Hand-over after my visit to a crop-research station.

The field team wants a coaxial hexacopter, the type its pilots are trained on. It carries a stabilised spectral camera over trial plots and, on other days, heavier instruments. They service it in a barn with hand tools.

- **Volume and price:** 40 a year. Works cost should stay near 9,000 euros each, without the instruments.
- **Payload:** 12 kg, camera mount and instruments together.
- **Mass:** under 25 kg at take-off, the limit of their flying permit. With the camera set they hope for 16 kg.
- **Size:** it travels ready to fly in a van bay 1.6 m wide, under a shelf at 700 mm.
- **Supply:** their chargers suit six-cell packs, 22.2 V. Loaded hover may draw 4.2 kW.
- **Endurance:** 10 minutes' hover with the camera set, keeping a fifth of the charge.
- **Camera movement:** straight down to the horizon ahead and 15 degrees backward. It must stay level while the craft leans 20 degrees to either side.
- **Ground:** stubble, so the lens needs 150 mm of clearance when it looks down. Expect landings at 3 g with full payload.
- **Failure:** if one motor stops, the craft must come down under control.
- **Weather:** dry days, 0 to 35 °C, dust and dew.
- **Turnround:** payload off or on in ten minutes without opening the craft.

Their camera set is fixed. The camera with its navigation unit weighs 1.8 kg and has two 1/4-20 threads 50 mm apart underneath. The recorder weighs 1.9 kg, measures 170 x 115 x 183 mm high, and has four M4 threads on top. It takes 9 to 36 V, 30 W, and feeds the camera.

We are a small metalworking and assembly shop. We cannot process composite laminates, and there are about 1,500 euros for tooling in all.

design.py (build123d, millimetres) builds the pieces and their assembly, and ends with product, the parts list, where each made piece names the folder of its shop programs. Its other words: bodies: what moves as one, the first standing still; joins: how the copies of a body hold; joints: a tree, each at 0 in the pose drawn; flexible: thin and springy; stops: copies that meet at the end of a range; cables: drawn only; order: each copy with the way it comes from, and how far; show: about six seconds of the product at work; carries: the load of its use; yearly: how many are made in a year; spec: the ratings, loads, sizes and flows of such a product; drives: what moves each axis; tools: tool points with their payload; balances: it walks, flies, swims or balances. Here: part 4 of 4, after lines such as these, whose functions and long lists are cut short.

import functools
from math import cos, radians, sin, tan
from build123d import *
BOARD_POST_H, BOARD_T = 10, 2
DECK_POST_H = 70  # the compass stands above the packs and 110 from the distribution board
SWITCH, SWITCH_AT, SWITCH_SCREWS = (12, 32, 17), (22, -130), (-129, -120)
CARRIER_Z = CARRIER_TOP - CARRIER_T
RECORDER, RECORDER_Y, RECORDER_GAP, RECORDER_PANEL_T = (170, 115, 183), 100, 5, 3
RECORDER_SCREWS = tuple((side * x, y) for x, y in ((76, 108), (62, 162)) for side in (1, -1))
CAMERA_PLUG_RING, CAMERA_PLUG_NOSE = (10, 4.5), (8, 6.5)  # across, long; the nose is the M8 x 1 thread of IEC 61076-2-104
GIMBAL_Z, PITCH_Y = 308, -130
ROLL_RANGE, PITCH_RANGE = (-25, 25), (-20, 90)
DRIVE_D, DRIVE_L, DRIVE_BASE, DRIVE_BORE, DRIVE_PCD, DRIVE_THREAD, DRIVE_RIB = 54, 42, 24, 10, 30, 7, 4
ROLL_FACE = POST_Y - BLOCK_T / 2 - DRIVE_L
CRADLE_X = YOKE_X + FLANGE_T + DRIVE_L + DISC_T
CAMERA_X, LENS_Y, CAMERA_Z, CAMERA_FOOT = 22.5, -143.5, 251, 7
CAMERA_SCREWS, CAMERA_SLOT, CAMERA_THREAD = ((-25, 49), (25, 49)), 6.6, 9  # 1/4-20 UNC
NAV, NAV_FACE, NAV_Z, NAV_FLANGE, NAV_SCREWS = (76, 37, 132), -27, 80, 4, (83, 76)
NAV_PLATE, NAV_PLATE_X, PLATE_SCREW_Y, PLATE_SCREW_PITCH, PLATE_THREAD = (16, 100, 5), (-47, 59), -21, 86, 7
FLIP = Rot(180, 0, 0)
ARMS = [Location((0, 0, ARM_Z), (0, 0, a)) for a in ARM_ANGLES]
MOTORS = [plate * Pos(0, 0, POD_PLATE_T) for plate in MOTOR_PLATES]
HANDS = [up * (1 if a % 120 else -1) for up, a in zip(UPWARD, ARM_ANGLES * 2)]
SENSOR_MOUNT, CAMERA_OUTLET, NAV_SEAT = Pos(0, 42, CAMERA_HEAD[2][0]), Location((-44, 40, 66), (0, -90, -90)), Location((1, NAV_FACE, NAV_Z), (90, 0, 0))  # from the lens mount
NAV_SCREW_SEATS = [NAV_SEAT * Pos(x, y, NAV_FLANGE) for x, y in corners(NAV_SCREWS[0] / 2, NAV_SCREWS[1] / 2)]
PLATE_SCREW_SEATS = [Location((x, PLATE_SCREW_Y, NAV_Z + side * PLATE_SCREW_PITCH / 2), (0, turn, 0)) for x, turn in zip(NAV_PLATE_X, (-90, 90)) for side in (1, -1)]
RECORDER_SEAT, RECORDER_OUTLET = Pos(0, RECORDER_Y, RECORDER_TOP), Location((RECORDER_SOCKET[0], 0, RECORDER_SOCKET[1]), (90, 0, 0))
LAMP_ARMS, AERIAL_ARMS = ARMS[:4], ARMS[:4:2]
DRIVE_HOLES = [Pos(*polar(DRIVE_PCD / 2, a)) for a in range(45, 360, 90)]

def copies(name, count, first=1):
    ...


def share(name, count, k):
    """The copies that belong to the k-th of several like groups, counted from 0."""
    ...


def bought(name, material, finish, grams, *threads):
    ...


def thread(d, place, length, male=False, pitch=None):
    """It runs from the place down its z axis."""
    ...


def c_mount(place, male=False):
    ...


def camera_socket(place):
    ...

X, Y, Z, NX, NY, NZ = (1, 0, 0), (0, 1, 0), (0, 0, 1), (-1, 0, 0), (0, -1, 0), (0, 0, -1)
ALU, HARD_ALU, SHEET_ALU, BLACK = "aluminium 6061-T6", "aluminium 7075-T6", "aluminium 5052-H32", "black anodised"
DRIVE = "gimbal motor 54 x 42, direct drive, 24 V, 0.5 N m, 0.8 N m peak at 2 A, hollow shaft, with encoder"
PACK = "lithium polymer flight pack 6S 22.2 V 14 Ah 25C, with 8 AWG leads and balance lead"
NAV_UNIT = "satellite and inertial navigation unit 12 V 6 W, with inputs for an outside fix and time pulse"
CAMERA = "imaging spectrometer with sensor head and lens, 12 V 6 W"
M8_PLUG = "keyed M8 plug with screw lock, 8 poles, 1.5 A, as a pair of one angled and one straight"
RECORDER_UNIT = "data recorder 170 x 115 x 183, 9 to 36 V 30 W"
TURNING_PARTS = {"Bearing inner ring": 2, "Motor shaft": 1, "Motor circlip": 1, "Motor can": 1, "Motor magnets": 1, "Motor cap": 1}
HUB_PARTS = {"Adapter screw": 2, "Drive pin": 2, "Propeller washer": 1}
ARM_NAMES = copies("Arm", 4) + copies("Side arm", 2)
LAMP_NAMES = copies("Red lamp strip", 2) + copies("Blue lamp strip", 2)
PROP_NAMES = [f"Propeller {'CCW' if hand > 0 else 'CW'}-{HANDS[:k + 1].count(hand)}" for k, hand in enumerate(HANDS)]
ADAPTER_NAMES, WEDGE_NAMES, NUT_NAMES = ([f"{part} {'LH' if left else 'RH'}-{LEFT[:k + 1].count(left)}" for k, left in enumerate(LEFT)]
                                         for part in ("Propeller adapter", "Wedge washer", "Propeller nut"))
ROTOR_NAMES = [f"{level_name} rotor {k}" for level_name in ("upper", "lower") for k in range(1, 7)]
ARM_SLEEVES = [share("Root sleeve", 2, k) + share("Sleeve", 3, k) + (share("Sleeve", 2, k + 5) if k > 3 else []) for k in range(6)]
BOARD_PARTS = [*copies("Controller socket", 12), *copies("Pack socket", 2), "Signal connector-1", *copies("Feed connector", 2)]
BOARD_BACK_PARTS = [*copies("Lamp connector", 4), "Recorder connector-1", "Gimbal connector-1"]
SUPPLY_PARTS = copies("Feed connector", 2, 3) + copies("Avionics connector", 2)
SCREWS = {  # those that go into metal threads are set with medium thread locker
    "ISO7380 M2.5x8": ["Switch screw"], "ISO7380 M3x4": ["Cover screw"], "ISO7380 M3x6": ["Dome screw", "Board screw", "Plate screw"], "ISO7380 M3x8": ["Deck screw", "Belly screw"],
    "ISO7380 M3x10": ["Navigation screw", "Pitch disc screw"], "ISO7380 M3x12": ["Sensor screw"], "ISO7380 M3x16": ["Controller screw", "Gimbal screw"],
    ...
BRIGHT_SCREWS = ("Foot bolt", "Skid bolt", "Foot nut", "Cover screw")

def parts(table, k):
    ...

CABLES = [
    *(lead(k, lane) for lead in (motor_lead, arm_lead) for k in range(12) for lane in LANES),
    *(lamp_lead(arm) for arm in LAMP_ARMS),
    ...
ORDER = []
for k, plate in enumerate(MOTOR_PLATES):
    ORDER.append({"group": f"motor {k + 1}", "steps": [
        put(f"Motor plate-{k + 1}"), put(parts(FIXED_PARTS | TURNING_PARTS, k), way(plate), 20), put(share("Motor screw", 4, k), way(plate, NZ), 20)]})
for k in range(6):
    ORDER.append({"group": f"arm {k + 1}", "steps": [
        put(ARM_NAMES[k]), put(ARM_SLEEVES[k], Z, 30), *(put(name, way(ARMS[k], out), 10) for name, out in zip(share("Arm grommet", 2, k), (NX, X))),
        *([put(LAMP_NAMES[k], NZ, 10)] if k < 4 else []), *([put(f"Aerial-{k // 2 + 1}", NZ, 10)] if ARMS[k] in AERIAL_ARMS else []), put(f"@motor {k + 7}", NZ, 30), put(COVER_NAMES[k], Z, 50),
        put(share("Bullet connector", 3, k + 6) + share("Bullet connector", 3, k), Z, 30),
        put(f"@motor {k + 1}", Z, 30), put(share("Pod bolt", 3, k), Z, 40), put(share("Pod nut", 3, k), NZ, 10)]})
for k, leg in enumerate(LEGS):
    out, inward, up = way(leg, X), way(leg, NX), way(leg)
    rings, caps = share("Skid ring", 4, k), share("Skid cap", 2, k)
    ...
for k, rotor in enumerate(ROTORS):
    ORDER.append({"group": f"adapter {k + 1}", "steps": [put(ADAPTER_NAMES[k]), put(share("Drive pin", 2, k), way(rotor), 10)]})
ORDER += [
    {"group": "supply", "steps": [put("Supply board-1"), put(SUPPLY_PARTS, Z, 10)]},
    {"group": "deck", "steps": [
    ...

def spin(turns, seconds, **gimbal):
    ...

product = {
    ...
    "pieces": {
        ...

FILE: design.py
        "Blue lamp strip": bought("LED strip 24 V 1 W, blue, self-adhesive", "polyimide", "#1432ff plastic", 2),
        "Pack cells": bought(PACK, "lithium polymer", "#c8c8c4 plastic", 1690),
        "Pack sleeve": bought(PACK, "PVC", "#c00820 plastic", 42),
        "Balance plug": bought(PACK, "PA6", "white plastic", 1),
        "Pack strap": {**bought("hook-and-loop battery strap 20 x 400, with buckle", "fabric", "black fabric", 8), "flexible": True},
        "Arm grommet": bought("rubber grommet for rectangular tube 32 x 22", "rubber EPDM", "black rubber", 0.5),
        "Window grommet": bought("rubber grommet for an opening 26 x 36", "rubber EPDM", "black rubber", 0.5),
        "Cable clip": bought("self-adhesive cable clip 10 x 18", "PA6", "black plastic", 0.5),
        "Stop pad": bought("rubber sleeve 6 x 10 x 7", "rubber EPDM", "black rubber", 0.4),
        "Skid ring": bought("rubber skid sleeve 13 x 22 x 26", "rubber EPDM", "black rubber", 6),
        "Skid cap": bought("hollow rubber plug for tube 13 x 2", "rubber EPDM", "black rubber", 1),
        "Board post": bought("aluminium board post M3 x 10, tapped through", "aluminium", BLACK, 0.5, thread(3, Pos(0, 0, BOARD_POST_H), BOARD_POST_H / 2), thread(3, FLIP, BOARD_POST_H / 2)),
        "Deck post": bought("aluminium board post M3 x 70, tapped at both ends", "aluminium", BLACK, 4, thread(3, Pos(0, 0, DECK_POST_H), 8), thread(3, FLIP, 8)),
        "Speed controller": bought("plug-in brushless speed controller module 6S 60 A with current telemetry, insulated heat spreader and MR60 socket", "aluminium", BLACK, 28),
        "Controller socket": bought("board-to-board power socket, 2 poles 60 A and 1 signal pole", "PA6", "black plastic", 2),
        "Bullet connector": bought("bullet plug and socket 3.5 mm, 60 A, in shrink sleeve", "brass", "black plastic", 1.2),
        "Motor plug": bought("MR60 plug, 3 poles, 30 A, 60 A peak", "PA6", "black plastic", 5),
        "Pack socket": bought("QS8 socket with board legs, 2 poles, 110 A, 300 A peak", "PA6", "black plastic", 20),
        "Pack plug": bought("QS8-S anti-spark plug, 2 poles, 110 A, 300 A peak", "PA6", "black plastic", 22),
        "Recorder connector": bought("XT30PW (2+2) socket and plug, 2 poles 15 A and 2 signal poles", "PA6", "black plastic", 3),
        "Lamp connector": bought("JST PH side-entry socket and plug, 2 poles, 2 A", "PA6", "white plastic", 0.3),
        "Feed connector": bought("JST XA latching socket and plug, 2 poles, 3 A", "PA6", "white plastic", 0.5),
        "Gimbal connector": bought("JST XA latching side-entry socket and plug, 3 poles, 3 A", "PA6", "white plastic", 0.7),
        "Avionics connector": bought("JST XA latching socket and plug, 4 poles, 3 A", "PA6", "white plastic", 0.8),
        "Signal connector": bought("box header and latching plug, 16 poles, 1 A", "PBT", "black plastic", 3),
        "Camera plug": bought(M8_PLUG, "brass and TPU", "black plastic", 3),
        "Recorder plug": bought(M8_PLUG, "brass and TPU", "black plastic", 3),
        "Plug ring": bought(M8_PLUG, "brass", "nickel", 2.5, thread(CAMERA_PLUG_NOSE[0], Pos(), CAMERA_PLUG_NOSE[1], male=True, pitch=1)),
        "Gel pad": bought("self-adhesive damping pad 12 x 12 x 4", "foam", "blue foam", 0.4),
        "Flight controller": bought("flight controller 5 V 2 W, 14 outputs, with two supply inputs, gyros, accelerometers and barometer", "ABS", "dark grey plastic", 40),
        "Satellite receiver": bought("satellite receiver with compass 5 V 0.5 W", "ABS", "black plastic", 30),
        "Telemetry radio": bought("telemetry radio 433 MHz 5 V 0.5 W", "ABS", "black plastic", 16),
        "Control receiver": bought("control receiver 2.4 GHz 5 V 0.3 W", "ABS", "black plastic", 11),
        "Aerial": bought("dual-band stub aerial 433 MHz and 2.4 GHz, with snap-in rubber foot and coaxial lead", "rubber EPDM", "black rubber", 5),
        "Safety switch": bought("safety switch with lamp 5 V", "ABS", "dark grey plastic", 6, *(thread(2.5, Pos(0, y - SWITCH_AT[1]), 7) for y in SWITCH_SCREWS)),
        "Isolator bush": bought("silicone gel isolator bushing 20 x 8 x 12 for a 14 mm hole, 16 N/mm", "silicone", "black rubber", 4.3),
        "Isolator ring": bought("silicone gel isolator ring 24 x 8 x 12, 24 N/mm", "silicone", "black rubber", 5.3),
        "Recorder spacer": bought("aluminium round spacer M4 x 5, plain, outside 8", "aluminium", BLACK, 0.5),
        "Recorder case": bought(RECORDER_UNIT, "aluminium", "#191a16 paint", 1750, *(thread(4, Pos(x, y - RECORDER_Y), 8) for x, y in RECORDER_SCREWS), camera_socket(RECORDER_OUTLET)),
        "Recorder panel": bought(RECORDER_UNIT, "aluminium", "#c81c0c paint", 150),

        "Gimbal stator": bought(DRIVE, "aluminium and steel", BLACK, 160, *(thread(3, hole * FLIP, DRIVE_THREAD) for hole in DRIVE_HOLES)),
        "Gimbal rotor": bought(DRIVE, "aluminium and steel", BLACK, 100, *(thread(3, hole * Pos(0, 0, DRIVE_L), DRIVE_THREAD) for hole in DRIVE_HOLES)),
        "Gimbal controller": bought("two-axis gimbal controller 9 to 26 V, 2 A for each motor", "ABS", "black plastic", 24),
        "Attitude sensor": bought("gyro and accelerometer module for a gimbal controller, 5 V 0.1 W", "ABS", "black plastic", 5),
        "Spectrometer": bought(CAMERA, "aluminium", "aluminium", 760, *(thread(6.35, Pos(x, y, -CAMERA_FOOT) * FLIP, CAMERA_THREAD, pitch=1.27) for x, y in CAMERA_SCREWS),
                               *(thread(3, seat * Pos(0, 0, -NAV_FLANGE), 8) for seat in NAV_SCREW_SEATS), *(thread(3, seat, PLATE_THREAD) for seat in PLATE_SCREW_SEATS),
                               c_mount(SENSOR_MOUNT), c_mount(FLIP), camera_socket(CAMERA_OUTLET)),
        "Sensor head": bought(CAMERA, "aluminium", "#8c0c24 paint", 480, c_mount(SENSOR_MOUNT, male=True)),
        "Lens": bought(CAMERA, "aluminium and glass", BLACK, 180, c_mount(FLIP, male=True)),
        "Lens lock screw": bought(CAMERA, "stainless steel", "stainless steel", 0.6),
        "Camera screw": bought("camera screw 1/4-20 x 1/2", "stainless steel", "stainless steel", 5, thread(6.35, Pos(), 12.7, male=True, pitch=1.27)),
        "Navigation unit": bought(NAV_UNIT, "aluminium", "#8c0418 paint", 365),
        "Navigation socket": bought(NAV_UNIT, "brass", "brass", 1),
        **{name: {"bought": size, "finish": "stainless steel" if name in BRIGHT_SCREWS else "blackened steel"} for size, names in SCREWS.items() for name in names},
    },
    "bodies": {
        "frame": ["Lower plate-1"],
        **{name: [*parts(TURNING_PARTS | HUB_PARTS, k), ADAPTER_NAMES[k], PROP_NAMES[k], WEDGE_NAMES[k], NUT_NAMES[k]] for k, name in enumerate(ROTOR_NAMES)},
        "yoke": ["Yoke-1", "Gimbal rotor-1", "Roll stop disc-1", "Gimbal stator-2", "Motor flange-1", "Motor cover-1", "Cover screw-1", "Stop pin-2", "Stop pad-2", "Pitch stop screw-1",
                 *copies("Cable clip", 2), *copies("Gimbal screw", 4), *copies("Pitch motor screw", 4)],
        "camera": ["Cradle-1", "Gimbal rotor-2", "Pitch stop disc-1", "Attitude sensor-1", "Spectrometer-1", "Sensor head-1", "Lens-1", "Navigation unit-1", "Camera plug-1", "Plug ring-2",
                   *copies("Pitch disc screw", 4), *copies("Cradle screw", 2), *copies("Cradle washer", 2), *copies("Cradle clinch nut", 2), "Lens lock screw-1", *copies("Plate screw", 4),
                   *copies("Sensor screw", 2), *copies("Camera screw", 2), *copies("Navigation screw", 4), *copies("Navigation socket", 2)],
    },
    "joins": [
        *([name, arm, "glue"] for arm, sleeves in zip(ARM_NAMES, ARM_SLEEVES) for name in sleeves),
        *([name, arm, "glue"] for name, arm in zip(LAMP_NAMES, ARM_NAMES)),
        *([name, arm, "press"] for k, arm in enumerate(ARM_NAMES) for name in share("Arm grommet", 2, k)),
        *([name, plate, "press"] for k, plate in enumerate(("Lower plate-1", "Upper plate-1")) for name in share("Window grommet", 2, k)),
        *([name, "Lower plate-1", "press"] for name in copies("Root clinch nut", 6) + copies("Controller clinch nut", 12)),
        *([name, "Cradle-1", "press"] for name in copies("Cradle clinch nut", 2)),
        *([f"Aerial-{k + 1}", ARM_NAMES[ARMS.index(arm)], "snap"] for k, arm in enumerate(AERIAL_ARMS)),
        *([f"Stop pad-{k}", f"Stop pin-{k}", "press"] for k in (1, 2)), *([name, "Yoke-1", "glue"] for name in copies("Cable clip", 2)),
        *([name, "Lower plate-1", "glue"] for name in copies("Spacer", 8) + copies("End panel", 2)),  # so that none drops out with its screw, or rattles
        *([tube, f"Leg head-{k + 1}", "glue"] for k in range(2) for tube in share("Leg tube", 3, k)),  # the cross bolts back the bond up; at 120 C it lets a bent tube go
        *([post, socket, "glue"] for post in copies("Gimbal post", 2) for socket in ("Post head-1", "Roll block-1")),
        *([pin, ADAPTER_NAMES[k], "press"] for k in range(12) for pin in share("Drive pin", 2, k)),
        *([f"Cleat insert-{k}", f"Dome cleat-{k}", "press"] for k in range(1, 5)),  # knurled, and melted in
        *([f"Grip pad-{k}", f"Pack tray-{k}", "glue"] for k in (1, 2)),
        *([strap, f"{held}-{k + 1}", "tie"] for k in range(2) for strap in share("Pack strap", 2, k) for held in ("Pack sleeve", "Pack tray")),  # buckle and hook tape
        *([name, f"Skid-{k + 1}", "press"] for k in range(2) for name in share("Skid ring", 4, k) + share("Skid cap", 2, k)),  # rubber, stretched on or pushed in
        *([name, "Distribution board-1", "solder"] for name in BOARD_PARTS + BOARD_BACK_PARTS),
        *([name, "Supply board-1", "solder"] for name in SUPPLY_PARTS),  # of a connector only the socket is soldered; its plug pulls out
        *([f"Motor plug-{k}", f"Speed controller-{k}", "press"] for k in range(1, 13)),  # held by sprung contacts, and pulled by hand
        *([f"Pack plug-{k}", f"Pack socket-{k}", "press"] for k in (1, 2)),  # likewise
        *([f"Speed controller-{k}", f"Controller socket-{k}", "press"] for k in range(1, 13)),  # likewise
        *([pad, held, "glue"] for pad in copies("Gel pad", 4) for held in ("Upper plate-1", "Flight controller-1")),
        ["Satellite receiver-1", "Receiver deck-1", "glue"], ["Telemetry radio-1", "Upper plate-1", "glue"], ["Control receiver-1", "Upper plate-1", "glue"],  # tape
    ],
    "joints": [
        *({"name": name, "type": "hinge", "on": "frame", "moves": name, "at": list(motor.position), "axis": [0, 0, hand]} for name, motor, hand in zip(ROTOR_NAMES, MOTORS, HANDS)),
        {"name": "camera roll", "type": "hinge", "on": "frame", "moves": "yoke", "at": [0, ROLL_FACE, GIMBAL_Z], "axis": Y, "range": ROLL_RANGE},
        {"name": "camera pitch", "type": "hinge", "on": "yoke", "moves": "camera", "at": [CRADLE_X, PITCH_Y, GIMBAL_Z], "axis": NX, "range": PITCH_RANGE},
    ],
    "stops": [{"joint": f"camera {axis.lower()}", "at": end, "between": [f"{axis} stop disc-1", f"Stop pad-{k}"]}
              for k, axis, travel in ((1, "Roll", ROLL_RANGE), (2, "Pitch", PITCH_RANGE)) for end in travel],
    # At 8000 rpm a rotor takes 0.8 N m and 40 A, and the twelve lift 425 N. That needs 21.3 V of the packs: 17.2 V induced, 2 V in winding, leads
    # and controller, 2.1 V in cells, plugs and fuses. Each gimbal motor's peak is what its own 2 A allow.
    "drives": [
        *({"joint": name, "by": [f"Motor stator-{k}", f"Motor magnets-{k}"], "rated": 0.55, "peak": 0.88, "speed": 48000} for k, name in enumerate(ROTOR_NAMES, 1)),
        *({"joint": f"camera {axis}", "by": [f"Gimbal stator-{k}", f"Gimbal rotor-{k}"], "rated": 0.5, "peak": 0.8, "speed": 120} for k, axis in ((1, "roll"), (2, "pitch"))),
    ],
    # The 12 kg are for mount and instruments together; those drawn are 5.4 kg of it, with the carrier.
    "tools": [{"on": "Payload carrier-1", "at": [0, 0, CARRIER_Z], "payload_kg": 12}],
    "carries": [{"on": ["Payload carrier-1"], "newtons": 118}],
    "cables": CABLES,
    "order": ORDER,
    "show": [spin(2, 1.2), spin(6, 1.4, pitch=90), spin(10, 1.2, pitch=0, roll=20), spin(14, 1.2, pitch=-15, roll=-20), spin(17, 1, pitch=0, roll=0)],
    "spec": {"grams": 16000, "volts": 22.2, "watts": 4200, "loads": [
        *({"on": on, "newtons": newtons} for on, newtons in (("Leg saddle-1", 365), ("Payload carrier-1", 353), ("Pack tray-1", 51))),  # a landing at 3 g, fully loaded
        {"on": "Post head-1", "newtons": 90, "at": [0, PITCH_Y + 30, GIMBAL_Z]},  # the camera mount, overhanging, in that landing
        {"on": "Motor plate-1", "newtons": 71, "way": Z}]},  # the full thrust of a pair of rotors
}
